We've made castings, mouldings and motor parts for other people's farm machinery for years, and now we want our own product: a battery spraying quadcopter for contractors who treat rice, orchards and hill plots a tractor can't reach. Plan on 20,000 a year. It carries 50 litres and takes off at no more than 125 kg. A normal sortie is a minute out, four minutes spraying the tank empty and a minute back, landing with a fifth of the charge left. The pilot needs to see how much liquid remains, and it has to sense obstacles ahead and behind.

One person sets it up in the field by hand. Packed, it must fit a pickup bed 2.0 m long and 1.5 m wide, and it must not be able to start with an arm that isn't ready to fly. The filler can't be higher than 900 mm, because people lift cans to it. It uses the swap pack our customers already charge: 52 V, 40 Ah, 14.7 kg, 296 x 146 x 292 mm without the handle. The pack has a guide rib 32.4 mm wide down each short side and measures 333 mm over the ribs. Expect landings at 2.5 times its weight, 40 °C days, corrosive chemicals and a hose-down every evening.

Build cost should stay under 5,000 dollars without the pack. We have die casting, moulding, turning, milling, presses, brakes, welding, grinding and coating in house. Suppliers cover extrusion, forging, blow moulding, investment and sand casting, gears, sintering, composites, rubber, thermoforming, spinning, printing and circuit boards. Use whatever makes sense.

---

**What the brief turns into**

1. **Thrust.** 125 kg on four rotors is 125 × 9.81 / 4 = 307 N each in hover. I set the limit at 540 N, 76% more, for gusts and pull-ups. That limit sizes the arms: 540 N × 0.815 m = 440 N·m at each hinge.

2. **Landing.** 2.5 times the weight on four feet is 766 N a foot.

**Rotors sized by the charge left in the pack**

3. **Diameter 1,574 mm.** In hover the ideal power is 307 N × 8.1 m/s = 2.5 kW. At 70% rotor efficiency that is 3.6 kW, or 22 N·m at 1,520 rpm. The aircraft then draws about 355 A full and, at 75 kg, 175 A empty. The sortie takes 5.9 + 17.7 + 2.9 = 26.5 Ah of 40, so 34% is left. With 1.2 m rotors the power rises by 31% and only about 15% is left, which fails the brief.

4. **Direct drive.** The bought frameless motor is rated at 24 N·m and peaks at 43. Full thrust at 2,000 rpm needs about 40. Both margins are under a tenth and rest on the assumed 70%, so the thrust stand must confirm them at 40 °C, or the motor must grow. At 65 rpm/V it can reach 3,380 rpm unloaded, so no gearbox is needed. Two sealed 6004 bearings carry the shaft.

5. **Two-blade teetering hub, folding blades.** The teeter keeps most blade bending out of the shaft. Each blade pulls with 4.6 kN at 2,000 rpm and turns on a sleeve round an M8 bolt.

6. **Moulded blades.** At 160,000 blades a year, laid-up carbon doesn't fit the cost aim. They are solid PA6-CF40, at most 6.4 mm thick outside the root so that they fill without voids. The price is stiffness (see the check).

**Packing 3.5 m of aircraft into a pickup**

7. **Arms swing level, not down.** The rear pivots stand 451 mm high, so an 815 mm arm folded down would hit the ground. Front arms swing 120° rearward and rear arms 123° forward, into padded clips. Rigid rotors laid along the folded arms would make the load about 2.5 m long. With folding blades it is about 1.75 × 1.25 m.

8. **Hinge.** A cast fork straddles a milled 7075-T73 bracket on a 12 mm hardened pivot. The fork's eyes are about 69 mm apart, so full thrust loads each with 6.4 kN. That is 75 MPa of shear at the pivot's tapped end.

9. **Latch.** An over-centre lever draws the arm onto its stop through a link set to 1.5 kN on disc springs: 1.5 kN × 72 mm = 108 N·m. The rotors turn so that motor torque pushes every arm onto its stop. What pulls toward folding, on a front arm, is 31 N·m from the rotor's 4° lean at full thrust. A switch in the arm senses the tip of the shut lever, so it reports only an arm that is both open and latched.

10. **Arm tube.** Carbon, 52 × 48 mm. At the socket's mouth it carries 383 N·m, or 101 MPa. The same tube in aluminium would add about 0.35 kg an arm.

**A low filler and a pack that drops in**

11. **Frame.** Two extruded side beams stand 340 mm apart, which leaves 3.5 mm a side beyond the pack's ribs: 3 mm for the floor of a rail and 0.5 mm of play. Two crossbeams join them through the hinge brackets. The pack slides down moulded rails between nose and tank, and a finger in one rail catches it.

12. **Tank through the frame.** The lower tank is 316 mm wide and hangs between the beams; the upper part spreads to 460 mm above them. The filler's rim is at 804 mm. A tank wholly above the beams would reach about 136 mm higher, and the rim would pass 900. It is blow-moulded HDPE with a 3 mm wall and stands on three load cells, which tell the pilot what remains.

13. **Legs.** Bent 6061 tube, 28 × 2 mm. The rear foot lies 185 mm out from its socket: 766 N × 185 mm / 992 mm³ = 143 MPa, and about 170 at the bolt hole. This ignores the help of the skid and crossbar.

**Chemicals kept away from shafts and boards**

14. **Pumps.** Two impellers are driven by magnets through closed walls. A shaft seal would wear on suspended powders; here the only seals are static.

15. **Atomizers.** One spinning disc hangs under each rear motor, behind the cameras and in the downwash. Flinging 8 L/min takes 260 W of a 300 W motor. Its cast shroud is also its heat sink.

16. **Speed controllers on the arms.** In the nose they would heat a closed space and need three 132 A phase leads along each arm. On the arms they sit in downwash, and two 16 mm² wires carry 84 A to each.

17. **Wiring.** The pack's socket feeds two copper bus bars. Cables run inside the arm tubes and pass the hinges with slack for folding. Hoses follow the same way in the rear arms. A fused hub feeds sensors, lamp, atomizers and spray gear.

18. **Sensing.** One radar stands on the nose and one hangs from the rear crossbar; a camera bar looks forward.

**How the pieces are made at 20,000 aircraft a year**

- Die-cast A380, machined only at seats, gaps and holes: arm roots, motor bases and bells, hub yokes, mounts, controller lids. Each serves all four arms, so one die makes 80,000 a year.
- Extruded 6061, sawn and drilled, the crossbeams also milled: beams, nose keel, load cell pads.
- Extruded 7075-T73, sawn, milled and drilled: hinge brackets. One channel serves front and rear brackets.
- Forged and milled 6061: blade clamps.
- Moulded PA6-CF40: blades. Moulded PA6-GF30: controller saddles, clips, rails. Moulded ASA: nose covers and radar domes, for sunlight. Filled PP and PPS: wet pump parts.
- Blanked and folded 5052: nose subframe and radar hanger.
- Bought: motor sets, bearings, carbon tubes, load cells, radars, cameras, link, flow meter, valves.

**Assembly and service**

1. Join brackets and crossbeams, then side beams; add the landing gear.
2. Fit keel, subframe, battery socket, bus bars, hub and flight controller.
3. Build each arm with its motor on the bench; hang it on its pivot and set the latch.
4. Fit load cells, lamp and rear radar.
5. Thread the harnesses; fit the atomizers; close controllers and nose; fit the rails.
6. Lower in the tank with its pumps; cap the arms; fit the rotors; slide in the pack.

In service, the strainer unscrews from below, each pump opens by one union nut, and a blade comes off by its one M8 bolt.

**Check against the brief**

- 50 L: met, about 55 L to the brim by summing the tank's prisms. Confirm by filling.
- 125 kg: not shown yet, to be weighed. The planning figure is 60 kg empty; a tally of pieces and wires comes nearer 69 kg, which gives 119 kg full of water. That leaves 5%, and spray mix can be denser; any excess must come out of the pieces.
- Sortie with a fifth left: met on paper at 34%; to be tested on a thrust stand.
- Tank empty in four minutes: to be tested. The atomizers are sized for 16 L/min together.
- Liquid reading, obstacle sensing: provided for; to be tested.
- Pickup bed: met, about 1.75 × 1.25 m on 2.0 × 1.5 m.
- Set-up by one person: hand levers, no tools; to be tested. Unloading by hand alone fails: without its pack it weighs 69 − 14.7 = 54 kg, too much for one person to lift. So a hand winch for the pickup and a folding ramp come with it, at extra cost. The ramp has no raised edges, which the low-hanging folded atomizers would hit. On a slope of 1 in 3, with friction of 0.4, the strap pulls 54 × 9.81 × (0.32 + 0.4 × 0.95) = 370 N, and a winch geared 10 to 1 asks for about 40 N at the handle. That is for loading. The winch can't push the aircraft off: one person drags it along the level bed with 54 × 9.81 × 0.4 = 212 N, and down the dry ramp with 54 × 9.81 × (0.4 × 0.95 − 0.32) = 32 N. Wet, its nylon shoes may grip with less than 0.33, and then it slides by itself: the strap must stay on, and the winch needs a brake. Folded in half, the ramp stands in the 0.25 m of the bed's width that the aircraft leaves free. Unloading with them is to be tested.
- Unlocked arm: sensed on all four; the start block is to be tested.
- Filler height: met, 804 mm of the 900 allowed.
- Customers' pack: to be tested with real packs. On paper it fits, with 0.5 mm a side between ribs and rails; the tolerances of beams, rails and packs have yet to be summed.
- Landing at 2.5 times weight: to be tested. The leg tubes hold on paper with all four feet down, at 170 MPa against a yield of about 240; cast sockets, moulded tees and a landing on one foot need a drop test.
- 40 °C: to be tested.
- Chemicals and hosing: to be tested. Speed controllers, flight controller and spray board are gasketed; the hub board is only lacquered, behind a lapped seam. If water reaches it there, it needs a gasketed case as well.
- Cost: not costed; a priced parts list must show the 5,000 dollars. Moulded blades, shared arm castings and sawn extrusions serve it.

Weak spots, and what is done about them:

- Damp glass-filled blades might flutter between 1,700 and 2,000 rpm by estimate, inside the working range; a more cautious estimate lies about 350 rpm lower, which takes in hover. So the blades are moulded in a dearer, carbon-filled grade, PA6-CF40. When damp it must be more than (2,000 / 1,350)² = 2.2 times as stiff in twist. Samples must prove that, since carbon adds less in twist than in bending, and a spin test must follow before any flight.
- The hinge bracket may see about 255 MPa at the edge of its bore, close to yield for 6061. So it is extruded in 7075-T73, which yields near 400 MPa but costs more and relies on its coating against the chemicals. It needs a load test, with repeated loads for fatigue.
- With four rotors, losing one loses the aircraft. The flight controller keeps it inside a mapped, cleared field and an equally cleared way out and back, with a margin worked out from height and speed, so that 125 kg doesn't fall on bystanders. The margin adds up the way flown in the second allowed for cutting the other motors, the way flown in the fall, the slide and the aircraft's own reach: at 7 m/s from 5 m up, 7 + 7 + 6 + 2 = 22 m on level ground, with friction of 0.4. Below a hill plot it falls and slides further, so the slope must be worked into the margin. Tests must confirm that second.

**Unproven blades, unproven brackets and a 54 kg load**

The model that follows has the carbon-filled blades and the 7075-T73 brackets; field limit, winch and ramp have no shape in it. Release waits for the blades' samples and spin test, the bracket's load test, and trials of the field limit and of unloading, as well as for the weighing, the costing and the other tests named above.

design.py (build123d, millimetres) builds the pieces and their assembly, and ends with product, the parts list, where each made piece names the folder of its shop programs. Part 1 of 5:

FILE: design.py
"""Agricultural spraying quadcopter: 50 litres, four folding arms, 62 inch rotors. The nose points to -y."""
import math
from collections import defaultdict, namedtuple
from functools import cache

from build123d import *


# Rated loads: 125 kg at take-off. A rotor gives 307 N at 1520 rpm in hover, and 540 N at its limit of 2000 rpm, when each blade pulls with 4.6 kN.
# Every screw in a metal thread is set with medium-strength threadlocker

# Frame. A corner has its origin on the arm's pivot, X outward, Y toward its end of the aircraft and Z along the pivot.
End = namedtuple("End", "name sign y z tilt sweep fold roll foot knee crossbar_z clip_at")
FRONT = End("Front", -1, -360, 635, 8, 30, 120, -4, (274, -487, -18.4), (260, -232, 92), 367, 184)
REAR = End("Rear", 1, 320, 451, 11, 42, 123, -14, (274, 511, -28.4), (259, 228, 92), 236, 175)
PIVOT_X, PIVOT_D, KNUCKLE_R = 255, 12, 14
FRAME_H, PLATE_T, SHIM_T = 60, 8, 0.5
WALL_X, WALL_T, WALL_R = -60, 9, 2  # back wall of a hinge bracket, and its blend into the ears
CROSSBEAM_W, CROSSBEAM_Y, CROSSBEAM_FLANGE = 66, 18, 6
CROSSBEAM_PORTS, PORT_W = [(y, z) for y in (-25, 25) for z in (-13.5, 13.5)], 14.5
BEAM_W, BEAM_GAP = 25, 20
OUTER_WEB, INNER_WEB, BEAM_FLANGE = 6, 4, 5  # each at least a diameter of the screws tapped in it
BEAM_X = PIVOT_X + WALL_X  # outer face of a side beam
TONGUE_Y, TONGUE_END, TONGUE_PITCH, TONGUE_GAUGE, DOWEL_GAUGE = -48, -75, 34, 24, 30
BEAM_BLOCK = (14.8, 49.4, 54)
DOWEL, DIAMOND_D, DIAMOND_LAND, DIAMOND_W = (8, 24), 7.95, 2.5, 6.5  # a diamond pin's head: over its lands, their width, and across them
DIAMOND_SHANK = 8.03  # 8 s6, pressed into a hole reamed H7
CABLE_SLOT_X, CABLE_SLOT, CABLE_WAY = 140, (60, 18), 25
CABLE_SEAL = (CABLE_WAY + 1, 15, 6)  # outside, bore, thickness
CLIP_W, CLIP_SCREW_PITCH, CLIP_LIP, CLIP_PLAY = 44, 26, 20, 3.2
CLIP_PAD_X, CLIP_PAD_W, CLIP_PAD_H, CLIP_PAD_L = 13, 11, 5.6, 30
DUCT_AT, DUCT_L, DUCT_SCREW_PITCH = 32, 210, 170
BEAM_CLIPS = {"front": -180, "rear": 222, "hose": 175}  # along a side beam
RAIL_Y, RAIL_Z, RAIL_W, RAIL_H, RAIL_SCREW_PITCH = -190, 565, 110, 280, 76
CATCH_W, CATCH_ROOT, CATCH_TOP, CATCH_SWING = 24, 84, 158, 2.8  # the finger in the left battery rail
WELL_R = 1.5  # inside corners of mouldings, half their wall
CRADLE_L, CRADLE_W, CRADLE_T = 200, 20, 4
CELL_Y, CELL_H, CELL_SCREW_PITCH, FOOT_H = -55, 14, 32, 14
PAD_H, PAD_L, PAD_SCREW_PITCH = 20, 50, 54

# Arm. A hinge has its origin on the pivot and X along the open arm.
ARM_L, ARM_OFFSET, TUBE_D, TUBE_WALL = 815, 26, 52, 2
ROOT_FACE, ROOT_SEAT, ROOT_L, ROOT_SIDE, ROOT_H, ROOT_SCREW_X = 16, 26, 105, 60, 76, 48
ROOT_BACK, ROOT_BLOCK_L, ROOT_SOCKET_R, EYE_R = -8, 63, 31.5, 17
EYE_BLEND, SOCKET_BLEND = 40, 6  # of the fork's eyes into the block, and of the block into the socket
COLLAR_X, COLLAR_L, COLLAR_D = 138, 78, 58
LEVER_PIVOT, LEVER_CRANK, LINK_L, LEVER_SWING = (22, 72), (8, 73), 75, 42
LEVER_W, LATCH_PIN_D, LATCH_PIN_L, LINK_SWING = 37.4, 10, 30, (-35, 1.5)
SWITCH_X, SWITCH_D, SWITCH_L, SWITCH_FACE = 154, 6.5, 15, 31  # the face over the tube's axis
STUD_TAIL, STUD_L, LINK_SLEEVE_L, SPRING_STACK_H = 4, 100, 64.8, 4.4
ROOT_RECESS, CLAW_X, CLAW_LIP, CLAW_FACE, FORK_GAP = 32, 77.95, 1.2, 12, FRAME_H + 2 * SHIM_T + 0.1
ESC_X, ESC_L, ESC_W, ESC_SEAM, ESC_ROOF, ESC_TOP = 562, 164, 72, 46, 58, 71
THERMAL_PAD, THERMAL_PAD_T, THERMAL_PADS = (66, 13), 1.5, [(15, -13), (15, 13)]
CAN_BAY_X, CAN_BAY_L, CAN_PAD, CAN_PAD_T = -43.5, 53, (42, 58), 3  # over the capacitors
PHASE_D, PHASE_PORT, GLAND_L = 18.5, 22, 14
ESC_LID_SCREWS = [(x, y) for x in (-74, 74) for y in (-28, 28)]
ESC_STRAP_SCREWS = [(x, y) for x in (-55, 55) for y in (-31, 31)]
ESC_BOARD, ESC_BOARD_SCREWS, ESC_BOARD_Z, ESC_FLOOR, TERMINAL_H = (134, 64), [(61, y) for y in (-25, 25)], 52, 30.5, 10
SUPPLY_PADS, PHASE_PADS, TERMINAL_D = [(-27, 12.5), (-27, -12.5)], [(x, 0) for x in (-8, 15, 38)], 5.3
ESC_PLUGS = {"signal": (-63, 5), "switch": (-63, -5)}
ESC_SLOT_X, ESC_SLOT, ESC_SEAL, ESC_SEAL_T = -56, (28, 26), (38, 36), 2
SEAL_WIRES, SEAL_WIRE_HOLE, SEAL_LEADS = [(-57, 8.5), (-57, -8.5)], (10, 7.4), {"signal": (4, (-65, 3)), "switch": (3.4, (-65, -3))}
GASKET_T, GASKET_GAP, INSERT, INSERT_HOLE = 1, 0.8, (6, 5, 9.5), 6.1
MOUNT_X, MOUNT_L, MOUNT_W, MOUNT_DECK, MOUNT_DROP, MOUNT_TILT = -6, 100, 80, 40, 42, 5
MOUNT_SCREWS = [(MOUNT_X + x, y) for x in (-39, 39) for y in (-31, 31)]
CAP_SCREWS = [(y, 22) for y in (-22, 22)]
MOUNT_RIBS, STRAP_RIBS, SPIGOT_D, SPIGOT_TOP, LINER_L = (-44, -33, 32), (-44, -35, 32), 24, -17, 120
SIDE_SCREWS, SIDE_SCREW_Z = (MOUNT_X - 21, MOUNT_X + 21), -33
TUBE_END = ARM_L + MOUNT_X + MOUNT_L / 2 + 3

# Motor and rotor, from the mount's deck upward.
MOTOR_SCREWS = [(x, y) for x in (-22, 22) for y in (-21, 21)]
BEARING_D, BEARING_W, BEARING_SPAN, BASE_H, SHAFT_D = 42, 12, 36, 39, 20  # 6004
BEARING_SEAT_D, JOURNAL_D = BEARING_D - 0.02, SHAFT_D + 0.01  # N7 and k5, for sealed bearings with C3 play
STATOR_D, STATOR_BORE, STATOR_H, STATOR_Z, TEETH, POLES = 155, 116, 22, 16, 36, 42
RING_D, RING_BORE, BELL_Z, BELL_TOP, COVER_D = 176, 164, 42, 52, 196
SHAFT_HEAD_D, SHAFT_HEAD_H, SHAFT_TAIL, CIRCLIP_GROOVE = 28, 3, 5, (19, 1.3)
CIRCLIP_SHIM, LEAD_IN = 0.5, 1  # the shim is chosen to take up the end play
COVER_SCREW_R, COVER_SCREWS, VANES = 72, 4, 32
YOKE_SCREWS = [(x, y) for x in (-21, 21) for y in (-9.5, 9.5)]
TEETER_Z, TEETER_SWING, YOKE_GAP, YOKE_W = 59, 4, 35, 49.6
BLADE_PIVOT, BLADE_L, BLADE_ROOT_D, BLADE_ROOT_T, BLADE_FOLD, CLAMP_SCREW_X = 62, 725, 44, 14, 122, 22
CHORD_Z, SHANK_CAMBER = -4, 4.5
BLADE_WASHER = (43, 14.2, 1)  # outside, bore, thickness
# Station, leading and trailing edge, pitch, thickness, and share of the shank's blunt section in the aerofoil
BLADE_T = 6.4  # the most that moulds without voids
BLADE_ROWS = [(12, 18, -18, 0, 5.6, 1), (34, 20, -21, 0, BLADE_T, 1), (60, 21, -26, 7, BLADE_T, 1), (95, 26, -47, 16, BLADE_T, 0.9), (135, 31, -67, 19, BLADE_T, 0.7),
              (200, 32, -68, 18, BLADE_T, 0.4), (280, 30, -62, 16, BLADE_T, 0.2), (380, 27, -53, 14, 6.3, 0), (480, 23, -45, 12, 6.2, 0), (580, 19, -38, 11, 6.2, 0),
              (660, 14, -31, 10, 5.4, 0), (705, 10, -28, 9, 4.4, 0), (BLADE_L, 0, -25, 9, 3, 0)]
# Control points of a skin: along the chord, and half the thickness.
SHANK_SKIN, WING_SKIN, ARCH = [(0.02, 0.62), (0.25, 0.48), (0.75, 0.48), (0.99, 0.62)], [(0.02, 0.8), (0.25, 0.78), (0.55, -0.24), (0.999, 0.3)], (0, 1.6, 1.4, 0)
PARKED = {"front right": (340, -93, -107), "front left": (130, 102, 79), "rear right": (75, 111, 87), "rear left": (171, -43, -117)}

# Landing gear.
LEG_D, LEG_WALL, LEG_BEND_R, CROSSBAR_D, CROSSBAR_WALL = 28, 2, 56, 18, 1.5
SOCKET_SEAT, SOCKET_L, SOCKET_FLANGE, SOCKET_BOLT_Z = 16, 72, 6, 52
SOCKET_SCREWS = [(-29, 0), (10, -28), (10, 28)]
TEE_SEAT, TEE_L, TEE_BOLT_X = 19, 50, 37
SLIT = 0.8  # between the halves of a clamp

# Nose. Each facet is three of its corners on the left half.
NOSE_WALL, NOSE_SEAM, NOSE_BACK, NOSE_CORE = 2.8, -355, -250, (0, -400, 660)
NOSE_TOP = ((0, -355, 776), (90, -355, 776), (0, -550, 772))
NOSE_BOTTOM = ((0, -355, 531), (160, -355, 531), (0, -520, 535))
NOSE_CHEEK = ((123, -545, 695), (192, -521, 691), (205, -443, 725))
NOSE_FACE = ((0, -545, 772), (70, -545, 772), (0, -582, 668))
NOSE_CHIN = ((0, -548, 575), (45, -548, 575), (0, -518, 535))
NOSE_WIDE = [NOSE_TOP, NOSE_BOTTOM, NOSE_CHEEK, NOSE_CHIN,
             ((160, -355, 774), (209, -355, 728), (205, -443, 725)), ((209, -355, 728), (205, -443, 725), (219, -355, 680)),
             ((205, -443, 725), (192, -521, 691), (214, -483, 665)), ((219, -355, 680), (214, -483, 665), (213, -355, 590)),
             ((123, -545, 695), (192, -521, 691), (185, -505, 592)), ((192, -521, 691), (214, -483, 665), (185, -505, 592)),
             ((185, -505, 592), (60, -546, 586), (130, -492, 536)), ((213, -355, 590), (165, -355, 531), (185, -505, 585)),
             ((0, -549, 700), (100, -549, 700), (0, -541, 590))]
NOSE_HUMP = [NOSE_TOP, NOSE_BOTTOM, NOSE_FACE, NOSE_CHIN, ((80, -355, 776), (68, -545, 772), (124, -545, 695)), ((0, -582, 668), (45, -582, 668), (0, -548, 575)),
             ((45, -582, 668), (92, -563, 722), (58, -549, 585)), ((135, -355, 700), (125, -550, 700), (50, -355, 531))]
NOSE_EAR = [((205, -495, 674), (238, -472, 664), (240, -450, 667)), ((238, -472, 664), (240, -450, 667), (224, -450, 605)), ((238, -472, 664), (205, -495, 674), (221, -468, 605)),
            ((180, -450, 600), (230, -450, 600), (180, -500, 604)), ((180, -450, 600), (180, -450, 700), (180, -500, 600)), ((180, -456, 600), (180, -456, 700), (230, -456, 600))]
NOSE_TAIL = [((0, -355, 776), (90, -355, 776), (0, -325, 775)), ((0, -325, 775), (90, -325, 775), (0, NOSE_BACK, 692)), ((0, NOSE_BACK, 692), (90, NOSE_BACK, 692), (0, NOSE_BACK, 540)),
             ((0, -355, 531), (160, -355, 531), (0, NOSE_BACK, 534)), ((160, -355, 774), (209, -355, 728), (204, -290, 724)), ((209, -355, 728), (219, -355, 680), (214, NOSE_BACK, 680))]
NOTCH_X, NOTCH_Y, NOTCH_Z = 156, -463, 686
NOSE_SCREWS = [(-46, 704), (46, 704), (-22, 686), (22, 686)]  # behind the face panel
PANEL_PEGS, PEG_GROMMET = [(-20, 12), (20, 12)], (6, 4, NOSE_WALL, 1)  # hole, bore, wall, flange
TAIL_SCREWS = [(-85, 650), (85, 650)]
SEAM_GAP, SEAM_LAP, SEAM_SCREW_X, SEAM_SCREW_Y = 0.9, 3.5, 126, -345
LAP_ROOM, NOSE_BLEND = 1.3, NOSE_WALL / 2  # behind the seam's lip, and in the covers' inside corners
LIP_DEPTH, LIP_BLEND = NOSE_WALL / 2 + 0.1, 0.7  # the lip under the skin, and its root
KEEL_W, KEEL_T, KEEL_PAD, KEEL_FOOT_Y, KEEL_TIP_Y = 96, 2.6, 5, -368, -155
KEEL_SCREWS, KEEL_ROOT_SCREWS = [(x, 0) for x in (-36, 36)], [(x, y) for x in (-36, 36) for y in (-25, 25)]
RADAR_Y, RADAR_D, RADAR_BASE_H, RADAR_SCREW_R, FRONT_DOME_H, REAR_DOME_H = -479, 116, 28, 22, 164, 128
ANTENNA_X, ANTENNA_Y, ANTENNA_Z, FRONT_AERIAL_X, REAR_AERIAL_X = 183, -405, 776, 170, 148
CAMERA_Z, CAMERA_SCREW_PITCH, CHIN_CAMERA_Z, CHIN_SCREW_PITCH = 747, 100, 555, 40
DECK_W, DECK_T, DECK_R, DECK_FRONT, DECK_REAR, DECK_TOP, DECK_FOOT = 220, 2.5, 3, -530, -262, 712, 546
DECK_SCREWS = [(x, y) for x in (-98, 98) for y in (-12, 12)]
DECK_CLIPS, TRUNK_D, LOOM_D = [(102, 28), (-102, 28)], 18, 14
BUS_Z, BUS_L, BUS_H, BUS_T, BUS_Y, BUS_TAPS = (604, 570), 170, 22, 5, -276, {"front left": 50, "rear left": 76, "front right": -50, "rear right": -76, "hub": 28}
BARRIER_X, BARRIER_L, BARRIER_H, FUSE_REACH, FUSE_H = 56, 64, 9, 26, 14
SOCKET_WINDOW, BATTERY_SOCKET_SCREWS = (44, 58), [(x, z) for x in (-34, 34) for z in (553, 623)]
HUB_Y, HUB_BOARD, HUB_SCREWS = -108, (200, 80), [(x, y) for x in (-94, 0, 94) for y in (-34, 34)]
FC_Y, FC_BOARD, FC_BOARD_SCREWS = 0, (110, 70), [(x, y) for x in (-50, 50) for y in (-30, 30)]
FC_CASE, FC_CASE_SCREWS, FC_LID_SCREWS = (138, 82), [(x, 26) for x in (-77, 77)], [(x, y) for x in (-62, 62) for y in (-34, 34)]
BOARD_T, SPACER_H, LUG_T = 1.6, 6, 1.5
BATTERY, BATTERY_Y, BATTERY_SEAT, BATTERY_RIB_H, CONTACTS = (296, 146, 292), -170, 4.3, 272, (-18, -11, 0, 11, 18)
REAR_RADAR_X, REAR_RADAR_DROP, REAR_RADAR_CLIPS = 88, 73, (-62, 72)

# Tank and spray gear.
TANK_WALL, TANK_R, TANK_TOP, TANK_FLOOR, TANK_FRONT, TANK_SEAT, TANK_SIDE = 3, 14, 770, 215, -48, 531.9, 230
TANK_CORE, TANK_BLEND, TANK_WAIST = (0, 150, 680), 3.5, 158
TANK_CORNER = ((120, -52, 600), (TANK_SIDE, 30, 600), (120, -52, 700))
TANK_BROW = ((0, -52, 680), (99, -52, 680), (0, 66, TANK_TOP))
TANK_UPPER = [((0, 0, TANK_TOP), (99, 0, TANK_TOP), (0, 99, TANK_TOP)), ((TANK_SIDE, 0, 600), (TANK_SIDE, 99, 600), (TANK_SIDE, 0, 700)), ((0, -52, 600), (99, -52, 600), (0, -52, 700)),
              ((0, 355, 600), (99, 355, 600), (0, 355, 700)), ((0, 0, TANK_SEAT), (99, 0, TANK_SEAT), (0, 99, TANK_SEAT)), ((0, -52, 606), (99, -52, 606), (0, 200, TANK_SEAT)),
              ((TANK_SIDE, 0, 712), (TANK_SIDE, 99, 712), (165, 0, TANK_TOP)), TANK_BROW, ((0, 355, 732), (99, 355, 732), (0, 318, TANK_TOP)),
              TANK_CORNER, ((135, 355, 600), (TANK_SIDE, 290, 600), (135, 355, 700)), ((TANK_SIDE, 0, 562), (TANK_SIDE, 99, 562), (205, 0, TANK_SEAT)), ((88, 66, TANK_TOP), (120, -52, 680), (TANK_SIDE, 60, 712))]
TANK_LOWER = [((0, 0, 660), (99, 0, 660), (0, 99, 660)), ((0, 0, TANK_FLOOR), (99, 0, TANK_FLOOR), (0, 99, TANK_FLOOR)), ((TANK_WAIST, 0, 400), (TANK_WAIST, 99, 400), (TANK_WAIST, 0, 500)),
              ((0, TANK_FRONT, 400), (99, TANK_FRONT, 400), (0, TANK_FRONT, 500)), ((0, 262, 400), (99, 262, 400), (0, 262, 500)), ((TANK_WAIST, 0, 320), (TANK_WAIST, 99, 320), (90, 0, TANK_FLOOR)),
              ((0, 262, 390), (99, 262, 390), (0, 115, TANK_FLOOR)), ((112, TANK_FRONT, 400), (TANK_WAIST, -10, 400), (112, TANK_FRONT, 500)), ((118, 262, 400), (TANK_WAIST, 222, 400), (118, 262, 500))]
FILLER_Y, FILLER_D, FILLER_H, FILLER_BORE, TANK_CAP_D = 208, 190, 34, 184, 216
CAP_SEAT, CAP_SKIRT, CAP_LEAD, CAP_GROOVE, CAP_GROOVE_D, CAP_RELIEF = TANK_TOP + FILLER_H + 1.6, 20, 8, 4, FILLER_D + 4.8, -4
CAP_TRIM, CAP_TRIM_D, CAP_TRIM_W = 54, 20, 3  # degrees cut off each end of the cap's thread, which leaves it 1.2 thick, and the cutter
OUTLET_Y, OUTLET_D, OUTLET_H, OUTLET_BORE, SUMP_THREAD, VENT_THREAD = -10, 35, 22, 27, 42, 16
OUTLET_FLANGE, OUTLET_BOSS_H, PUMP_SCREWS = (92, 48), 13, [(x, y) for x in (-35, 35) for y in (-17.5, 17.5)]
TANK_FLUTES, FLUTE_Z, FLUTE = (40, 106, 172), 440, (40, 130, 5)
LEVEL_Y, LEVEL_D, TANK_GROMMET = 60, 12, (16, 11, TANK_WALL, 1.5)
PUMP_Z, PUMP_END, PUMP_D, PUMP_OUTLET, UNION_L, HOSE_D = 158, 81, 58, (59, -36, 0), 12, 10
DRAIN_X, DRAIN_Z = 57, -42
BREATHER_Z = 735
PANEL_Z, PANEL, FLOW_METER_Z, SPRAY_HUB_Z = 455, (112, 230), -94, 62
FLOW_METER_SCREWS = [(x, FLOW_METER_Z + z) for x in (-38, 38) for z in (-16, 16)]
SPRAY_BOARD, SPRAY_BOARD_SCREWS = (84, 64), [(x, z) for x in (-37, 37) for z in (-27, 27)]
SPRAY_PEGS = {"J1": (10, 15), "J2": (27, -27.5), "J3": (-27, -27.5)}  # of the Micro-Fit sockets
SPRAY_BOX, SPRAY_BOX_Z, SPRAY_BOX_H, SPRAY_WALL, SPRAY_PORT_H, SPRAY_SENSOR_X = (108, 108), 48, 26, 2.8, 15.5, 9
SPRAY_LID_SCREWS = [(x, y) for x in (-48.5, 48.5) for y in (-48.5, 48.5)]
POWER_GROMMET, SENSOR_GROMMET, FOAM_T, FOAM_GAP = (14, 5.2, SPRAY_WALL, 1.5), (14, 3.5, SPRAY_WALL, 1.5), 2, 1.4
STALK_L, STALK_D, STALK_SCREWS, VALVE_Z = 174, 56, [(x, y) for x in (-12, 12) for y in (-12, 12)], 95
SHROUD_SCREW_R, ELBOW_Z, SPRAY_STUD_L = 15, 17, 10.5
ATOMIZER_MOTOR_L, STALK_DRAIN_Z = 66, 160
PUMP_NUT, ATOMIZER_RING = (PUMP_D, 18, 10.6), (STALK_D, 14, 8.5)  # thread, height, length of thread
THREAD_DRAFT, UNION_PITCH, THREAD_PHASE = 0.55, 1.5, 30  # threads of the mouldings are chased afterwards

CUT, UP, DOWN = Mode.SUBTRACT, (0, 0, 1), (0, 0, -1)
PITCH = {3: 0.5, 4: 0.7, 5: 0.8, 6: 1, 8: 1.25, 10: 1.5, 12: 1.75, 16: 2}  # ISO metric
CLINCH_NUTS = {3: (4.2, 6.3, 1.5), 4: (5.4, 7.9, 2), 5: (6.4, 8.7, 2)}  # hole, outside, height
Drilling = namedtuple("Drilling", "at along d depth kind", defaults=[""])  # kind: plain, "ream", "tap" (blind) or "tap through"


def tan(angle):
    return math.tan(math.radians(angle))


def polar(radius, angle):
    return radius * math.cos(math.radians(angle)), radius * math.sin(math.radians(angle))


def ring_of(radius, count, start=0):
    return [polar(radius, start + 360 * k / count) for k in range(count)]


def spot(frame, *point):
    """A point of a frame, in the frame's parent."""
    return (frame * Pos(*point)).position


def way(frame, *direction):
    return spot(frame, *direction) - frame.position


def facing(at, z_dir, x_dir=None):
    return Plane(at, x_dir=x_dir, z_dir=z_dir).location


def outline(points, radius=0):
    """A polygon with round corners; a third number on a point is that corner's own radius."""
    if sum(a[0] * b[1] - a[1] * b[0] for a, b in zip(points, points[1:] + points[:1])) < 0:
        points = points[::-1]
    with BuildSketch() as flat:
        Polygon(*[p[:2] for p in points], align=None)
        for x, y, *own in points:
            if corner := own[0] if own else radius:
                fillet(flat.vertices().sort_by_distance((x, y, 0))[0], corner)
    return flat.sketch


def rect(width, height, radius=0, at=((0, 0),)):
    with BuildSketch() as flat:
        with Locations(*at):
            RectangleRounded(width, height, radius) if radius else Rectangle(width, height)
    return flat.sketch


def disc(diameter, at=((0, 0),)):
    with BuildSketch() as flat:
        with Locations(*at):
            Circle(diameter / 2)
    return flat.sketch


def hexagon(flats):
    return outline(ring_of(flats / math.sqrt(3), 6))


def around(sketch, count, start=0):
    return Sketch([face.rotate(Axis.Z, start + 360 * k / count) for k in range(count) for face in sketch.faces()])


def pad(sketch, start, end, draft=0, on=Plane.XY, mode=Mode.ADD):
    """Extrudes a sketch between two heights over a plane; draft narrows it on the way."""
    with BuildPart() as prism:
        extrude(sketch, amount=abs(end - start), taper=draft)
    solid = prism.part if end > start else prism.part.mirror(Plane.XY)
    add(on.location * Pos(0, 0, start) * solid, mode=mode)


def pocket(sketch, start, end, draft=0, on=Plane.XY):
    pad(sketch, start, end, draft, on, CUT)


def well(sketch, start, end, draft, on=Plane.XY):
    """A moulded pocket whose walls blend into its floor."""
    with BuildPart() as core:
        pad(sketch, start, end, draft)
        fillet(core.edges().group_by(Axis.Z)[-1 if end > start else 0], WELL_R)
    add(on.location * core.part, mode=CUT)


def spun(profile, on=Plane.XY, mode=Mode.ADD):
    """Revolves a profile of (radius, height) about the plane's normal."""
    with BuildPart() as body:
        revolve(Plane.XZ * outline(profile), Axis.Z)
    add(on.location * body.part, mode=mode)


def coil(section, start, halves, on=Plane.XY, mode=Mode.ADD):
    """Half turns of the filler's thread; section is (radius, height) about the helix."""
    radius = FILLER_D / 2
    with BuildPart() as half:
        with BuildLine() as line:
            Helix(CAP_LEAD, CAP_LEAD / 2, radius)
        sweep(Plane.XZ * outline(section), line.line, is_frenet=True)
    for z in (start + k * CAP_LEAD / 2 for k in range(halves)):
        add(on.location * Pos(0, 0, z) * Rot(Z=360 * z / CAP_LEAD + THREAD_PHASE) * half.part, mode=mode)


def drill(holes):
    """Plain, reamed and tapped holes; a blind thread has its core hole below it."""
    for hole in holes:
        on = Plane(hole.at, z_dir=hole.along)
        pocket(disc(hole.d), -1, hole.depth, on=on)
        if hole.kind == "tap":
            pocket(disc(hole.d - PITCH[hole.d]), 0, hole.depth + 2 * PITCH[hole.d], on=on)


def barrel_section(middle, half, low, high, draft):
    """A section that is 2 x half thick at its parting and leans away from it on both sides."""
    side = [(u, half - abs(u - middle) * tan(draft)) for u in (low, middle, high)]
    return outline(side + [(u, -v) for u, v in reversed(side)])


def facet_plane(facet, inside=NOSE_CORE):
    a, b, c = map(Vector, facet)
    normal = (b - a).cross(c - a)
    return Plane(a, z_dir=normal if normal.dot(a - Vector(inside)) > 0 else -normal)


def faceted(facets, inside, inset=0, both_sides=True, radius=0):
    """The convex body that a set of facets shuts in; radius rounds its edges."""
    body = Solid.make_box(1000, 1000, 1000, Plane(Vector(inside) - Vector(500, 500, 500)))
    for facet in facets:
        for side in (1, -1) if both_sides and abs(facet_plane(facet, inside).z_dir.X) > 1e-6 else (1,):
            body = body.split(facet_plane([(side * x, y, z) for x, y, z in facet], inside).offset(-inset), Keep.BOTTOM)
    return body.fillet(radius, body.edges()) if radius else body


def on_facet(facet, start, direction, inside=NOSE_CORE):
    """The frame, Z outward, where a line meets a facet."""
    plane = facet_plane(facet, inside)
    at = Vector(start) + Vector(direction) * ((plane.origin - Vector(start)).dot(plane.z_dir) / Vector(direction).dot(plane.z_dir))
    return facing(at, plane.z_dir, Vector(1, 0, 0) - plane.z_dir * plane.z_dir.X)


def drillings(frame, spots, d, depth, kind=""):
    """Holes that go down into the XY plane of a frame."""
    return [Drilling(spot(frame, x, y, 0), way(frame, *DOWN), d, depth, kind) for x, y in spots]


def clinch_holes(threads):
    return [hole._replace(d=CLINCH_NUTS[hole.d][0]) for hole in threads]


def end_frame(end):
    return Pos(0, end.y, end.z) * Rot(X=end.tilt) * Rot(Z=90 - 90 * end.sign)


def corner_frame(end, side):
    """The same hinge pieces serve both sides, turned over."""
    hand = side * end.sign
    return end_frame(end) * Pos(hand * PIVOT_X, 0, 0) * Rot(Y=90 - 90 * hand)


DECK = Pos(0, FRONT.y, FRONT.z) * Rot(X=FRONT.tilt) * Pos(0, 0, FRAME_H / 2 + DECK_T)
BEAM_ENDS = [spot(end_frame(end), 0, TONGUE_Y, 0) for end in (FRONT, REAR)]
BEAM_SLOPE = math.degrees(math.atan2(BEAM_ENDS[0].Z - BEAM_ENDS[1].Z, BEAM_ENDS[1].Y - BEAM_ENDS[0].Y))
BEAM = Pos((BEAM_ENDS[0] + BEAM_ENDS[1]) / 2) * Rot(X=-BEAM_SLOPE)
MOTOR_DECK = Pos(0, 0, MOUNT_DECK) * Rot(Y=MOUNT_TILT)
ALONG_Y = Plane((0, 0, 0), x_dir=(1, 0, 0), z_dir=(0, -1, 0))  # sketches in x and z; heights count toward -y


def beam_z(y, above=0):
    return BEAM.position.Z - (y - BEAM.position.Y) * tan(BEAM_SLOPE) + above / math.cos(math.radians(BEAM_SLOPE))


# ---------------------------------------------------------------- Centre frame

def leg_path():
    """Corners of the left leg's centre line, from the front socket to the rear one."""
    front, rear = (spot(end_frame(end), end.sign * BEAM_X, CROSSBEAM_Y, -FRAME_H / 2) for end in (FRONT, REAR))
    return [front, *map(Vector, (FRONT.foot, FRONT.knee, REAR.knee, REAR.foot)), rear]


def sided(point, side):
    return Vector(side * point.X, point.Y, point.Z)


def leg_line(end, side):
    top = leg_path()[0 if end is FRONT else -1]
    return sided(top, side), sided((Vector(end.foot) - top).normalized(), side)


def socket_lean(end):
    return leg_line(end, 1)[1].get_angle(way(end_frame(end), *DOWN))


def flange_frame(end, side):
    """The face of a leg socket's flange: Z down from the frame, X the way the leg leans."""
    (top, along), down = leg_line(end, side), way(end_frame(end), *DOWN)
    return facing(top, down, along - down * along.dot(down))


def socket_taps(end, frame, sides, depth):
    return [hole for side in sides for hole in drillings(frame(side).inverse() * flange_frame(end, side), SOCKET_SCREWS, 6, depth, "tap through")]


def swept(point, end):
    """A point of the open arm in the corner's frame."""
    return tuple(Vector(*point).rotate(Axis.Z, end.sweep))[:2]


TONGUE_SCREWS = [(TONGUE_Y + y * TONGUE_PITCH / 2, z * TONGUE_GAUGE / 2) for y in (-1, 1) for z in (-1, 1)]
TONGUE_DOWELS = [(TONGUE_Y, z * DOWEL_GAUGE / 2) for z in (-1, 1)]
CROSSBEAM_SCREWS = [(CROSSBEAM_Y + y, z) for y, z in CROSSBEAM_PORTS]
WALL_FACE = Plane.YZ.offset(WALL_X + WALL_T).location


def bracket_holes(end):
    top, cable_ways = FRAME_H / 2, [(CROSSBEAM_Y, 0)] if end is FRONT else []
    return [*drillings(WALL_FACE, CROSSBEAM_SCREWS + TONGUE_SCREWS, 8.4, WALL_T), *drillings(WALL_FACE, TONGUE_DOWELS, 8, WALL_T, "ream"), *drillings(WALL_FACE, cable_ways, CABLE_WAY, WALL_T),
            Drilling((0, 0, top), DOWN, PIVOT_D, FRAME_H, "ream"), *(Drilling((*swept(LEVER_PIVOT, end), z * top), (0, 0, -z), 8.03, PLATE_T, "ream") for z in (1, -1)),
            *(hole for hole in socket_taps(end, lambda side: corner_frame(end, side), (1, -1), PLATE_T) if hole.at.X > WALL_X)]


def bracket_section():
    """The channel that the brackets of both ends are sawn from."""
    inner, outer, tip = FRAME_H / 2 - PLATE_T, FRAME_H / 2, KNUCKLE_R + 1
    half = [(WALL_X, outer, 0.5), (tip, outer), (tip, inner), (WALL_X + WALL_T, inner, WALL_R)]
    return outline(half + [(x, -z, *corner) for x, z, *corner in reversed(half)])


def bracket_top(end):
    return round(swept(LEVER_PIVOT, end)[1] + 11)


def ear_plan(end):
    """Gusset along the side beam, knuckle, stop face of the arm, and eye of the lever."""
    (ear_x, ear_y), top, lip = swept(LEVER_PIVOT, end), bracket_top(end), WALL_X + WALL_T + WALL_R + 2
    return outline([(WALL_X, TONGUE_END), (lip, TONGUE_END), (-KNUCKLE_R + 1, -KNUCKLE_R - 1, 11), (KNUCKLE_R, -KNUCKLE_R, KNUCKLE_R - 0.5), (KNUCKLE_R, 3, 8), swept((ROOT_FACE, 32), end),
                    (*swept((ROOT_FACE, ROOT_SIDE + 2), end), 5.2), (*swept((LEVER_PIVOT[0] + 9, ROOT_SIDE + 2), end), 6), (ear_x + 5, ear_y + 9.5, 6), (lip, top), (WALL_X, top)])


def hinge_bracket(end):
    """Its ears run on as flanges along the side beam, which takes 330 N m from it by four screws, a dowel and a diamond pin."""
    with BuildPart() as bracket:
        pad(bracket_section(), -TONGUE_END, -bracket_top(end), on=ALONG_Y)
        pad(ear_plan(end), -FRAME_H, FRAME_H, mode=Mode.INTERSECT)
        drill(bracket_holes(end))
    return bracket.part


def make_front_bracket():
    return hinge_bracket(FRONT)


def make_rear_bracket():
    return hinge_bracket(REAR)


def make_cable_seal():
    """Grips a front arm's cables where they leave the frame; their lugs pass it one by one."""
    return ring(*CABLE_SEAL)


def crossbeam_frame(end):
    return end_frame(end) * Pos(0, CROSSBEAM_Y, 0)


def crossbeam_section():
    with BuildSketch() as section:
        add(rect(CROSSBEAM_W, FRAME_H, 2))
        add(rect(CROSSBEAM_W - 6, FRAME_H - 2 * CROSSBEAM_FLANGE, 1), mode=CUT)
        add(rect(14, 13, 2.4, [(y + math.copysign(0.5, y), z) for y, z in CROSSBEAM_PORTS]))
        add(disc(6.8, CROSSBEAM_PORTS), mode=CUT)
    return section.sketch


def crossbeam_holes(end):
    top = Pos(0, 0, FRAME_H / 2)
    ports = [Drilling((side * BEAM_X, y, z), (-side, 0, 0), 8, 18.5, "tap") for side in (1, -1) for y, z in CROSSBEAM_PORTS]
    legs = [hole for hole in socket_taps(end, lambda side: crossbeam_frame(end), (1, -1), CROSSBEAM_FLANGE) if abs(hole.at.X) < BEAM_X]
    screws = drillings(top, *((DECK_SCREWS, 5) if end is FRONT else (PAD_SCREWS, 4)), CROSSBEAM_FLANGE, "tap through")
    screws += drillings(Rot(X=180) * top, KEEL_ROOT_SCREWS if end is FRONT else [], 5, CROSSBEAM_FLANGE, "tap through")
    return ports + legs + screws + [aerial_hole(end, side) for side in (1, -1)]


def aerial_hole(end, side):
    if end is FRONT:
        return Drilling((-side * FRONT_AERIAL_X, CROSSBEAM_W / 2, -16), (0, -1, 0), 6, PORT_W, "tap through")
    return Drilling((side * REAR_AERIAL_X, 0, -FRAME_H / 2), UP, 6, CROSSBEAM_FLANGE, "tap through")


def crossbeam(end):
    with BuildPart() as beam:
        pad(crossbeam_section(), -BEAM_X, BEAM_X, on=Plane.YZ)
        pocket(rect(*CABLE_SLOT, 7, [(-CABLE_SLOT_X, 0), (CABLE_SLOT_X, 0)]), CROSSBEAM_W / 2 - PORT_W - 1, CROSSBEAM_W / 2, on=ALONG_Y)
        drill(crossbeam_holes(end))
    return beam.part


def make_front_crossbeam():
    return crossbeam(FRONT)


def make_rear_crossbeam():
    return crossbeam(REAR)


def clip_frame(end, side):
    """On the folded tube's axis: X outward, Z away from the side beam."""
    at = spot(corner_frame(end, side) * Rot(Z=end.sweep - end.fold), end.clip_at, ARM_OFFSET, 0)
    return facing(at, way(end_frame(end), 0, 0, -end.sign), (side, 0, 0))


def clip_holes(end):
    reach = clip_frame(end, 1).position.X - BEAM_X
    return [Drilling((4.2 - reach, y * CLIP_SCREW_PITCH / 2, -66), (-1, 0, 0), 4.5, 4.2) for y in (-1, 1)]


PAD_SCREWS = [(0, y * PAD_SCREW_PITCH / 2) for y in (-1, 1)]
RAIL_SCREWS = [(y, beam_z(RAIL_Y + y) - RAIL_Z) for y in (-RAIL_SCREW_PITCH / 2, RAIL_SCREW_PITCH / 2)]
DUCT_SCREWS = [(DUCT_AT + y * DUCT_SCREW_PITCH / 2, -20) for y in (-1, 1)]
FRONT_PAD = Pos(0, CELL_Y, beam_z(CELL_Y, FRAME_H / 2))


def side_beam_holes(side):
    def webs(web, d, depth, points, kind="tap through"):
        return [Drilling((web * BEAM_W / 2, *tuple(spot(BEAM.inverse(), *point))[1:]), (-web, 0, 0), d, depth, kind) for point in points]

    def tongues(spots):
        return [spot(corner_frame(end, 1), 0, y, z) for end in (FRONT, REAR) for y, z in spots]
    fittings = [spot(clip_frame(end, 1), *hole.at) for end in (FRONT, REAR) for hole in clip_holes(end)] + [spot(BEAM, 0, y, z) for y, z in DUCT_SCREWS]
    return [*webs(side, 8.4, OUTER_WEB, tongues(TONGUE_SCREWS), ""), *webs(side, 8, OUTER_WEB, tongues(TONGUE_DOWELS), "ream"),
            *webs(side, 4, OUTER_WEB, fittings), *webs(-side, 4, INNER_WEB, [(0, RAIL_Y + y, RAIL_Z + z) for y, z in RAIL_SCREWS]),
            *drillings(BEAM.inverse() * FRONT_PAD * Rot(X=-BEAM_SLOPE), PAD_SCREWS, 4, BEAM_FLANGE, "tap through"),
            *(Drilling((0, y, -FRAME_H / 2), UP, 5, BEAM_FLANGE, "tap through") for y in BEAM_CLIPS.values())]


def side_beam_cut(end):
    """The plane of a beam's mitre, its normal along the offcut."""
    frame = BEAM.inverse() * end_frame(end)
    return Plane(spot(frame, 0, -BEAM_GAP, 0), z_dir=way(frame, 0, 1, 0))


def side_beam_section(side):
    with BuildSketch() as section:
        RectangleRounded(BEAM_W, FRAME_H, 4)
        add(rect(BEAM_W - OUTER_WEB - INNER_WEB, FRAME_H - 2 * BEAM_FLANGE, 0.5, [(side * (INNER_WEB - OUTER_WEB) / 2, 0)]), mode=CUT)
    return section.sketch


def side_beam(side):
    with BuildPart() as beam:
        pad(side_beam_section(side), -400, 400, on=ALONG_Y)
        for end in (FRONT, REAR):
            split(bisect_by=side_beam_cut(end), keep=Keep.BOTTOM)
        drill(side_beam_holes(side))
    return beam.part


def make_left_side_beam():
    return side_beam(1)


def make_right_side_beam():
    return side_beam(-1)


def block_mitre(end):
    return BEAM_SLOPE + end.tilt


def block_holes(end):
    face = Rot(X=block_mitre(end)) * Plane.YZ.offset(BEAM_BLOCK[0] / 2).location * Pos(-TONGUE_Y, 0, 0)
    return drillings(face, TONGUE_SCREWS, 8, BEAM_BLOCK[0], "tap through") + drillings(face, TONGUE_DOWELS, 8, BEAM_BLOCK[0], "ream")


def beam_block(end):
    """Gives the bracket's screws their thread. It is bonded into a side beam's end with gap-filling epoxy, on two setting pins through the dowel holes."""
    width, height, length = BEAM_BLOCK
    with BuildPart() as block:
        pad(rect(width, height, 1), -length, length, on=ALONG_Y)
        pad(rect(100, 100), -length / 2, length / 2, on=Plane(Rot(X=block_mitre(end)) * ALONG_Y.location), mode=Mode.INTERSECT)
        drill(block_holes(end))
    return block.part


def make_front_beam_block():
    return beam_block(FRONT)


def make_rear_beam_block():
    return beam_block(REAR)


CLIP_JAW = COLLAR_D / 2 + CLIP_PLAY


@cache
def clip_moulding(end):
    """A C for the folded arm's collar on a ribbed bracket; it parts at its middle web."""
    reach, jaw = clip_frame(end, 1).position.X - BEAM_X, CLIP_JAW
    back, shift = jaw + 4, CLIP_PLAY if end is FRONT else 0  # a rear arm lies askew in its clip
    strut = [(-reach, -34, 5), (28 - reach, -34, 2), (-jaw - 7, jaw - 2, 5), (0, 14), (0, 0), (-24, -jaw - 12, 5)]
    jaws = outline([(CLIP_LIP, back, 2), (shift - back, back, back - 0.5), (shift - back, -back, back - 0.5), (CLIP_LIP, -back, 2)])
    with BuildSketch() as hollow:
        add(outline([*(corner[:2] for corner in strut), (-reach, -58)]))
        offset(amount=-3.4, kind=Kind.INTERSECTION)
        add(disc(2 * back - CLIP_W * tan(1), [(shift, 0)]), mode=CUT)
        fillet(hollow.vertices(), 2)
    with BuildPart() as clip:
        for depth in (CLIP_W / 2, -CLIP_W / 2):
            pad(outline([*strut, (4.4 - reach, -57, 2), (4.4 - reach, -78), (-reach, -78)]), 0, depth, 1, ALONG_Y)
            pad(jaws, 0, depth, 1, ALONG_Y)
            well(hollow.sketch, depth, math.copysign(1.5, depth), 1, ALONG_Y)
            mouth = jaw + abs(depth) * tan(1)
            pocket(outline([(CLIP_LIP + 2, -mouth), (shift - mouth, -mouth, mouth - 0.5), (shift - mouth, mouth, mouth - 0.5), (CLIP_LIP + 2, mouth)]), depth, 0, 1, ALONG_Y)
    return clip.part


def arm_clip(end):
    with BuildPart() as clip:
        add(clip_moulding(end))
        drill(clip_holes(end))
    return clip.part


def make_front_arm_clip():
    return arm_clip(FRONT)


def make_rear_arm_clip():
    return arm_clip(REAR)


def clip_pad_section():
    half = CLIP_PAD_W / 2
    return outline([(-half, 0), (half, 0), (half, CLIP_PAD_H, 5), (-half, CLIP_PAD_H, 5)])


def make_clip_pad():
    """A rubber bead in each jaw of a clip; the collar snaps in behind them."""
    with BuildPart() as bead:
        pad(clip_pad_section(), -CLIP_PAD_L / 2, CLIP_PAD_L / 2)
    return bead.part


def duct_section():
    """A J that hangs from the outer web of a side beam."""
    return outline([(0, -14), (2, -14), (2, -56, 6), (-26, -56, 6), (-26, -32), (-24, -32), (-24, -54, 4), (0, -54, 4)])


DUCT_HOLES = [Drilling((2, y - DUCT_AT, z), (-1, 0, 0), 4.5, 2) for y, z in DUCT_SCREWS]


def make_cable_duct():
    with BuildPart() as duct:
        pad(duct_section(), -DUCT_L / 2, DUCT_L / 2, on=ALONG_Y)
        drill(DUCT_HOLES)
    return duct.part


RAIL_HOLES = [Drilling((-36, 0.2 - RAIL_H / 2, 12), (0, 1, 0), 8.2, 3)]


def make_battery_rail():
    return rail_moulding(catch=True)


def make_battery_guide():
    with BuildPart() as guide:
        add(rail_moulding(catch=False))
        drill(RAIL_HOLES)
    return guide.part


def make_parking_plug():
    with BuildPart() as plug:
        spun([(0, -7), (3.4, -7), (4.6, -3.6), (4, -3.6), (4, 0), (10, 0), (10, 14), (7, 15), (7, 26, 2), (0, 26)])
        pocket(rect(4, 10), -7, 0)
        pad(rect(30, 4, 1.5), 3, 13)
    return plug.part


@cache
def rail_moulding(catch):
    """A tray with a guide slot and a ledge. One side only has a finger that catches over the battery's rib: one hand presses it back, the other lifts."""
    rib = BATTERY_SEAT + BATTERY_RIB_H - RAIL_H / 2
    with BuildPart() as rail:
        pad(rect(RAIL_W, RAIL_H, 6), 0, 20, 1)
        for x in (-36, 36):
            for low, high in ((3 - RAIL_H / 2, -47), (-44.5, RAIL_H / 2 - 3)):
                well(rect(32, high - low, 3, [(x, (low + high) / 2)]), 20, 3, 1)
        well(outline([(-17, 4 - RAIL_H / 2), (17, 4 - RAIL_H / 2), (17, RAIL_H), (-17, RAIL_H)], 2.5), 20, 3, 1)
        if catch:
            pad(rect(CATCH_W, CATCH_TOP - CATCH_ROOT, 3, [(0, (CATCH_TOP + CATCH_ROOT) / 2)]), 0, 3, 1)
            pocket(rect(3, RAIL_H, 1.4, [(x * (CATCH_W / 2 + 1.2), CATCH_ROOT + RAIL_H / 2) for x in (-1, 1)]), 3, 0, 1)
            with BuildPart():
                pad(rect(2.6, 20, 0, [(x, rib + 7) for x in (-8, 0, 8)]), 3, 7, 1)
                pad(outline([(rib, 3), (rib + 0.1, 5.8), (rib + 3, 5.8), (rib + 14, 3)]), -CATCH_W, CATCH_W, on=Plane.YZ, mode=Mode.INTERSECT)
        pocket(disc(4.6, [(-y if catch else y, z) for y, z in RAIL_SCREWS]), 3, 0, 1)
    return rail.part


def pad_section(slope):
    """A level deck on two feet that stand on a sloping beam."""
    def foot(y, up=0):
        return y, y * tan(slope) + up / math.cos(math.radians(slope))
    return outline([foot(-32), foot(-13), (-13, PAD_H - 5), (13, PAD_H - 5), foot(13), foot(32), foot(32, 3), foot(16, 3), (16, PAD_H), (-16, PAD_H), foot(-16, 3), foot(-32, 3)], 0.6)


def pad_holes(slope):
    return [*drillings(Rot(X=slope) * Pos(0, 0, 3), PAD_SCREWS, 4.5, 3), *drillings(Pos(0, 0, PAD_H), CELL_SCREWS, 4, 5, "tap through")]


CELL_SCREWS = [(x * CELL_SCREW_PITCH / 2, 0) for x in (-1, 1)]


def cell_pad(slope):
    with BuildPart() as wedge:
        pad(pad_section(slope), -PAD_L / 2, PAD_L / 2, on=Plane.YZ)
        drill(pad_holes(slope))
    return wedge.part


def make_front_cell_pad():
    return cell_pad(-BEAM_SLOPE)


def make_rear_cell_pad():
    return cell_pad(REAR.tilt)


def make_load_cell():
    with BuildPart() as cell:
        pad(rect(46, 32, 4), 0, 8)
        pad(disc(22), 8, CELL_H)
        pocket(disc(4.5, CELL_SCREWS), 0, 8)
        pocket(disc(6), CELL_H, 3)
    return cell.part


def cradle_section():
    outer, inner = CRADLE_W / 2, CRADLE_W / 2 - CRADLE_T
    half = [(outer, 0), (outer, FOOT_H), (inner, FOOT_H), (inner, CRADLE_T)]
    return outline(half + [(-y, z) for y, z in reversed(half)], 0.8)


CRADLE_HOLES = [Drilling((0, 0, 0), UP, 6.6, CRADLE_T)]


def make_tank_cradle():
    """A channel on the rear load cell; it spreads the load along the tank's edge."""
    with BuildPart() as channel:
        pad(cradle_section(), -CRADLE_L / 2, CRADLE_L / 2, on=Plane.YZ)
        drill(CRADLE_HOLES)
    return channel.part


def make_tank_foot():
    with BuildPart() as foot:
        spun([(0, -8), (3, -8), (3, 0), (14, 0, 2), (14, FOOT_H, 2), (3, FOOT_H), (3, 4), (0, 4)])
    return foot.part


# ---------------------------------------------------------------- Landing gear

def socket_frame(end, side):
    return flange_frame(end, side) * Rot(Y=socket_lean(end))


def socket_bolt(end):
    """The cross bolt lies along Y, clear of the drivers of the flange screws."""
    return Pos(0, 0, SOCKET_BOLT_Z) * Rot(Z=0 if end is FRONT else 90)

def socket_holes(end):
    return [*drillings(Rot(Y=-socket_lean(end)) * Pos(0, 0, SOCKET_FLANGE), SOCKET_SCREWS, 6.6, SOCKET_FLANGE), Drilling(spot(socket_bolt(end), 0, 18, 0), way(socket_bolt(end), 0, -1, 0), 5.2, 36)]


@cache
def socket_casting(end):
    face = Plane(Rot(Y=-socket_lean(end)))
    with BuildPart() as casting:
        pad(outline([(-44, 0), (17, -45), (23, 0), (17, 45)], 7.5), -20, 24, 1)
        split(bisect_by=face.offset(SOCKET_FLANGE), keep=Keep.BOTTOM)
        pad(disc(LEG_D + 10.4), -20, SOCKET_L, 1)
        split(bisect_by=face, keep=Keep.TOP)
        pocket(disc(LEG_D - 0.4), SOCKET_L, SOCKET_SEAT + 0.4, 1.3)
        pocket(disc(LEG_D - 4), SOCKET_SEAT + 1, -20, 2)
    return casting.part


def leg_socket(end):
    with BuildPart() as socket:
        add(socket_casting(end))
        pocket(disc(LEG_D + 0.2), SOCKET_L, SOCKET_SEAT)
        drill(socket_holes(end))
    return socket.part


def make_front_leg_socket():
    return leg_socket(FRONT)


def make_rear_leg_socket():
    return leg_socket(REAR)


def tee_frame(end, side):
    """On the leg's axis at the crossbar: Z up the leg, X inward."""
    top, along = leg_line(end, side)
    inward = Vector(-side, 0, 0)
    return facing(top + along * ((end.crossbar_z - top.Z) / along.Z), -along, inward - along * inward.dot(along))


def tee_branch(end):
    """The crossbar's socket in a tee, Z along the crossbar."""
    return Plane((0, 0, 0), x_dir=(0, 1, 0), z_dir=way(tee_frame(end, 1).inverse(), -1, 0, 0))


def leg_holes(side):
    frames = [(socket_frame(end, side) * socket_bolt(end), 5.2) for end in (FRONT, REAR)] + [(tee_frame(end, side), 4.2) for end in (FRONT, REAR)]
    return [Drilling(spot(frame, 0, LEG_D / 2, 0), way(frame, 0, -1, 0), d, LEG_D) for frame, d in frames]


def leg_corners(side):
    points = [sided(p, side) for p in leg_path()]
    return [spot(socket_frame(FRONT, side), 0, 0, SOCKET_SEAT), *points[1:-1], spot(socket_frame(REAR, side), 0, 0, SOCKET_SEAT + 0.1)]


def leg(side):
    points = leg_corners(side)
    with BuildPart() as tube:
        with BuildLine() as centre:
            FilletPolyline(*points, radius=LEG_BEND_R)
        with BuildSketch(Plane(points[0], z_dir=points[1] - points[0])):
            Circle(LEG_D / 2)
            Circle(LEG_D / 2 - LEG_WALL, mode=CUT)
        sweep(path=centre.line)
        drill(leg_holes(side))
    return tube.part


def make_left_leg():
    return leg(1)


def make_right_leg():
    return leg(-1)


def tee_holes(end):
    return [Drilling((0, 17.5, 0), (0, -1, 0), 4.2, 35), Drilling(tee_branch(end).from_local_coords((12.3, 0, TEE_BOLT_X)), (0, -1, 0), 4.2, 24.6)]


def tee_half(end, hand):
    """One of the two shells that are bolted round leg and crossbar; it lies on the side y = hand."""
    branch = tee_branch(end)
    tip = [tuple(branch.from_local_coords((0, y, TEE_L)))[::2] for y in (-13.5, 13.5)]
    plan = outline([(-19, -26), (19, -26), *tip, (19, 26), (-19, 26)])
    with BuildPart() as tee:
        pad(disc(LEG_D + 7), -30, 30)
        pad(disc(CROSSBAR_D + 6.6), 0, TEE_L + 5, on=branch)
        pad(rect(200, 200), -3, 3, on=ALONG_Y)
        pad(plan, -hand * SLIT / 2, -hand * 20, 1, ALONG_Y, Mode.INTERSECT)
        pocket(disc(LEG_D), -30, 30)
        pocket(disc(CROSSBAR_D), 0, TEE_L + 5, on=branch)
        for hole in tee_holes(end):
            pocket(disc(hole.d + 0.3, [tuple(hole.at)[::2]]), -hand * 20, 0, 0.6, ALONG_Y)
    return tee.part


def make_front_tee_a():
    return tee_half(FRONT, 1)


def make_front_tee_b():
    return tee_half(FRONT, -1)


def make_rear_tee_a():
    return tee_half(REAR, 1)


def make_rear_tee_b():
    return tee_half(REAR, -1)


def crossbar_half(end):
    return tee_frame(end, 1).position.X - TEE_SEAT


def crossbar_holes(end):
    return [Drilling((CROSSBAR_D / 2, 0, z * (crossbar_half(end) + TEE_SEAT - TEE_BOLT_X)), (-1, 0, 0), 4.2, CROSSBAR_D) for z in (-1, 1)]


def crossbar(end):
    with BuildPart() as bar:
        pad(disc(CROSSBAR_D), -crossbar_half(end), crossbar_half(end))
        pocket(disc(CROSSBAR_D - 2 * CROSSBAR_WALL), -crossbar_half(end), crossbar_half(end))
        drill(crossbar_holes(end))
    return bar.part


def make_front_crossbar():
    return crossbar(FRONT)


def make_rear_crossbar():
    return crossbar(REAR)


GUARD_D, GUARD_ARC, GUARD_SCREW = LEG_D + 8, 104, polar(LEG_BEND_R - 23, 28)


def make_foot_guard():
    """Half a shoe round a leg's bend; two of them are screwed together through their webs."""
    pilot = [(GUARD_SCREW[0], -GUARD_SCREW[1])]
    with BuildPart() as guard:
        with BuildSketch(Plane.XZ):
            with Locations((LEG_BEND_R, 0)):
                Circle(GUARD_D / 2)
            add(outline([(LEG_BEND_R - 30, 0), (LEG_BEND_R, 0), (LEG_BEND_R, 4.8), (LEG_BEND_R - 29.8, 4.8)]))
            with Locations((LEG_BEND_R, 0)):
                Circle(LEG_D / 2, mode=CUT)
        revolve(axis=Axis.Z)
        pad(outline([(0, 0), polar(150, -GUARD_ARC / 2), polar(150, GUARD_ARC / 2)]), SLIT / 2, 20, 1.5, mode=Mode.INTERSECT)
        pocket(disc(3.8, [GUARD_SCREW]), 0, 5)
        pad(disc(8, pilot), 4, 9, 1)
        pocket(disc(2.9, pilot), SLIT / 2, 9, 0.6)
    return guard.part


# ---------------------------------------------------------------- Arm and latch

TUBE_AXIS = Plane((0, ARM_OFFSET, 0), x_dir=(0, 0, 1), z_dir=(1, 0, 0))
ROOT_HOLES = [Drilling((0, 0, ROOT_H / 2), DOWN, PIVOT_D, ROOT_H, "ream"),
              *(Drilling((ROOT_SCREW_X, ARM_OFFSET, z * ROOT_RECESS), (0, 0, -z), 5, ROOT_RECESS - TUBE_D / 2 + 0.5, "tap through") for z in (1, -1))]


@cache
def root_solid():
    """Fork, trussed block, socket and latch claws; the die parts through the tube's axis."""
    face, end, r = ROOT_FACE - 0.4, ROOT_BLOCK_L, ROOT_SOCKET_R
    with BuildPart() as root:
        pad(outline([(-EYE_R, 0), (-EYE_R + 0.5, -EYE_R, 16), (4, -EYE_R, 16), (23, ROOT_BACK, EYE_BLEND), (end, ROOT_BACK, 2), (end + 1, ARM_OFFSET),
              (end, ROOT_SIDE, 2), (face, ROOT_SIDE, 4.4), (face - 0.4, 44), (-EYE_R + 0.4, 7, 12)]), -50, 50)
        pad(barrel_section(ARM_OFFSET, ROOT_H / 2, -20, 70, 1), -20, 70, on=Plane.YZ, mode=Mode.INTERSECT)
        with BuildPart(mode=CUT):
            pad(outline([(-20, -20), (face + 0.2, -20), (face - 0.8, ARM_OFFSET), (face - 0.4, 44), (-20, 44)]), -50, 50)
            pad(barrel_section(ARM_OFFSET, FRAME_H / 2 - 0.8, -25, 70, -1.3), -25, 70, on=Plane.YZ, mode=Mode.INTERSECT)
        for start, stop in ((-ROOT_SIDE, -ARM_OFFSET - 17), (10, 17 - ARM_OFFSET)):
            for z in (1, -1):
                pocket(outline([(21, z * 33), (55, z * 33), (21, z * 4)], 2), start, stop, 2.5, ALONG_Y)
                pocket(outline([(59, z * 32), (59, z * 1.5), (23, z * 1.5)], 2), start, stop, 2.5, ALONG_Y)
        spun([(0, 20), (r, 20), (r, 80), (r - 1, ROOT_L), (0, ROOT_L)], TUBE_AXIS)
        with BuildPart():
            spun([(0, end - 3), (r + 5, end - 3), (r + 5, end), (r, end + 2, SOCKET_BLEND), (r, 80), (0, 80)], TUBE_AXIS)
            pad(rect(200, 200), -ROOT_SIDE, -ROOT_BACK, on=ALONG_Y, mode=Mode.INTERSECT)
        pocket(disc(5, [(21, 0)]), 11, 1.5, 3.5, ALONG_Y)
        pocket(rect(14, LEVER_W + 2, 1.5, [(16.5, 0)]), -ROOT_SIDE, -53.5, 3.5, ALONG_Y)  # room for the open lever's tail
        for z in (1, -1):
            pad(rect(18.8, 8, 1.5, [(CLAW_X + CLAW_LIP - 8.45, z * 8.5)]), -ARM_OFFSET - 22, -LEVER_PIVOT[1] - 5.5, 2, ALONG_Y)
    return root.part


def root_cores():
    """The side cores of the socket and of the two recesses, and the way that each draws out."""
    with BuildPart() as core:
        spun([(0, 12), (23.2, 12), (23.7, ROOT_SEAT + 0.4), (TUBE_D / 2 - 1.7, ROOT_SEAT + 0.4), (TUBE_D / 2 - 0.2, ROOT_L), (34, ROOT_L), (34, ROOT_L + 2), (0, ROOT_L + 2)], TUBE_AXIS)
    cores = [(core.part, (1, 0, 0))]
    for z in (1, -1):
        with BuildPart() as recess:
            pad(rect(54, 29, 4, [(44, ARM_OFFSET)]), z * (ROOT_H / 2 + 1), z * ROOT_RECESS, 8)
            pad(rect(50, 7.4, 2.5, [(44, ARM_OFFSET + y) for y in (-9.4, 9.4)]), z * ROOT_RECESS, z * (ROOT_RECESS - 3), 8)
        cores.append((recess.part, (0, 0, z)))
    return cores


def make_arm_root():
    with BuildPart() as root:
        add(root_solid())
        add([core for core, _ in root_cores()], mode=CUT)
        pocket(disc(TUBE_D + 0.2), ROOT_SEAT, ROOT_L, on=TUBE_AXIS)  # bond line 0.1
        pocket(rect(200, FORK_GAP), -20, ROOT_FACE, on=Plane.YZ)
        pocket(disc(LATCH_PIN_D, [(CLAW_X + LATCH_PIN_D / 2, LEVER_PIVOT[1])]), -20, 20)  # the link hooks under a lip
        pocket(rect(10, CLAW_FACE, 0, [(CLAW_X + 5, LEVER_PIVOT[1] - CLAW_FACE / 2)]), -20, 20)
        drill(ROOT_HOLES)
    return root.part


PIVOT_PROFILE = [(0, 3), (8, 3), (9, 2), (9, 0), (PIVOT_D / 2 - 0.02, 0), (PIVOT_D / 2 - 0.02, 1 - ROOT_H), (PIVOT_D / 2 - 0.5, 0.5 - ROOT_H), (0, 0.5 - ROOT_H)]
PIVOT_HOLES = [Drilling((0, 0, 0.5 - ROOT_H), UP, 6, 14, "tap")]


def make_arm_pivot():
    with BuildPart() as pivot:
        spun(PIVOT_PROFILE)
        drill(PIVOT_HOLES)
    return pivot.part


def ring(outside, bore, height):
    with BuildPart() as part:
        pad(disc(outside), 0, height)
        pocket(disc(bore), 0, height)
    return part.part
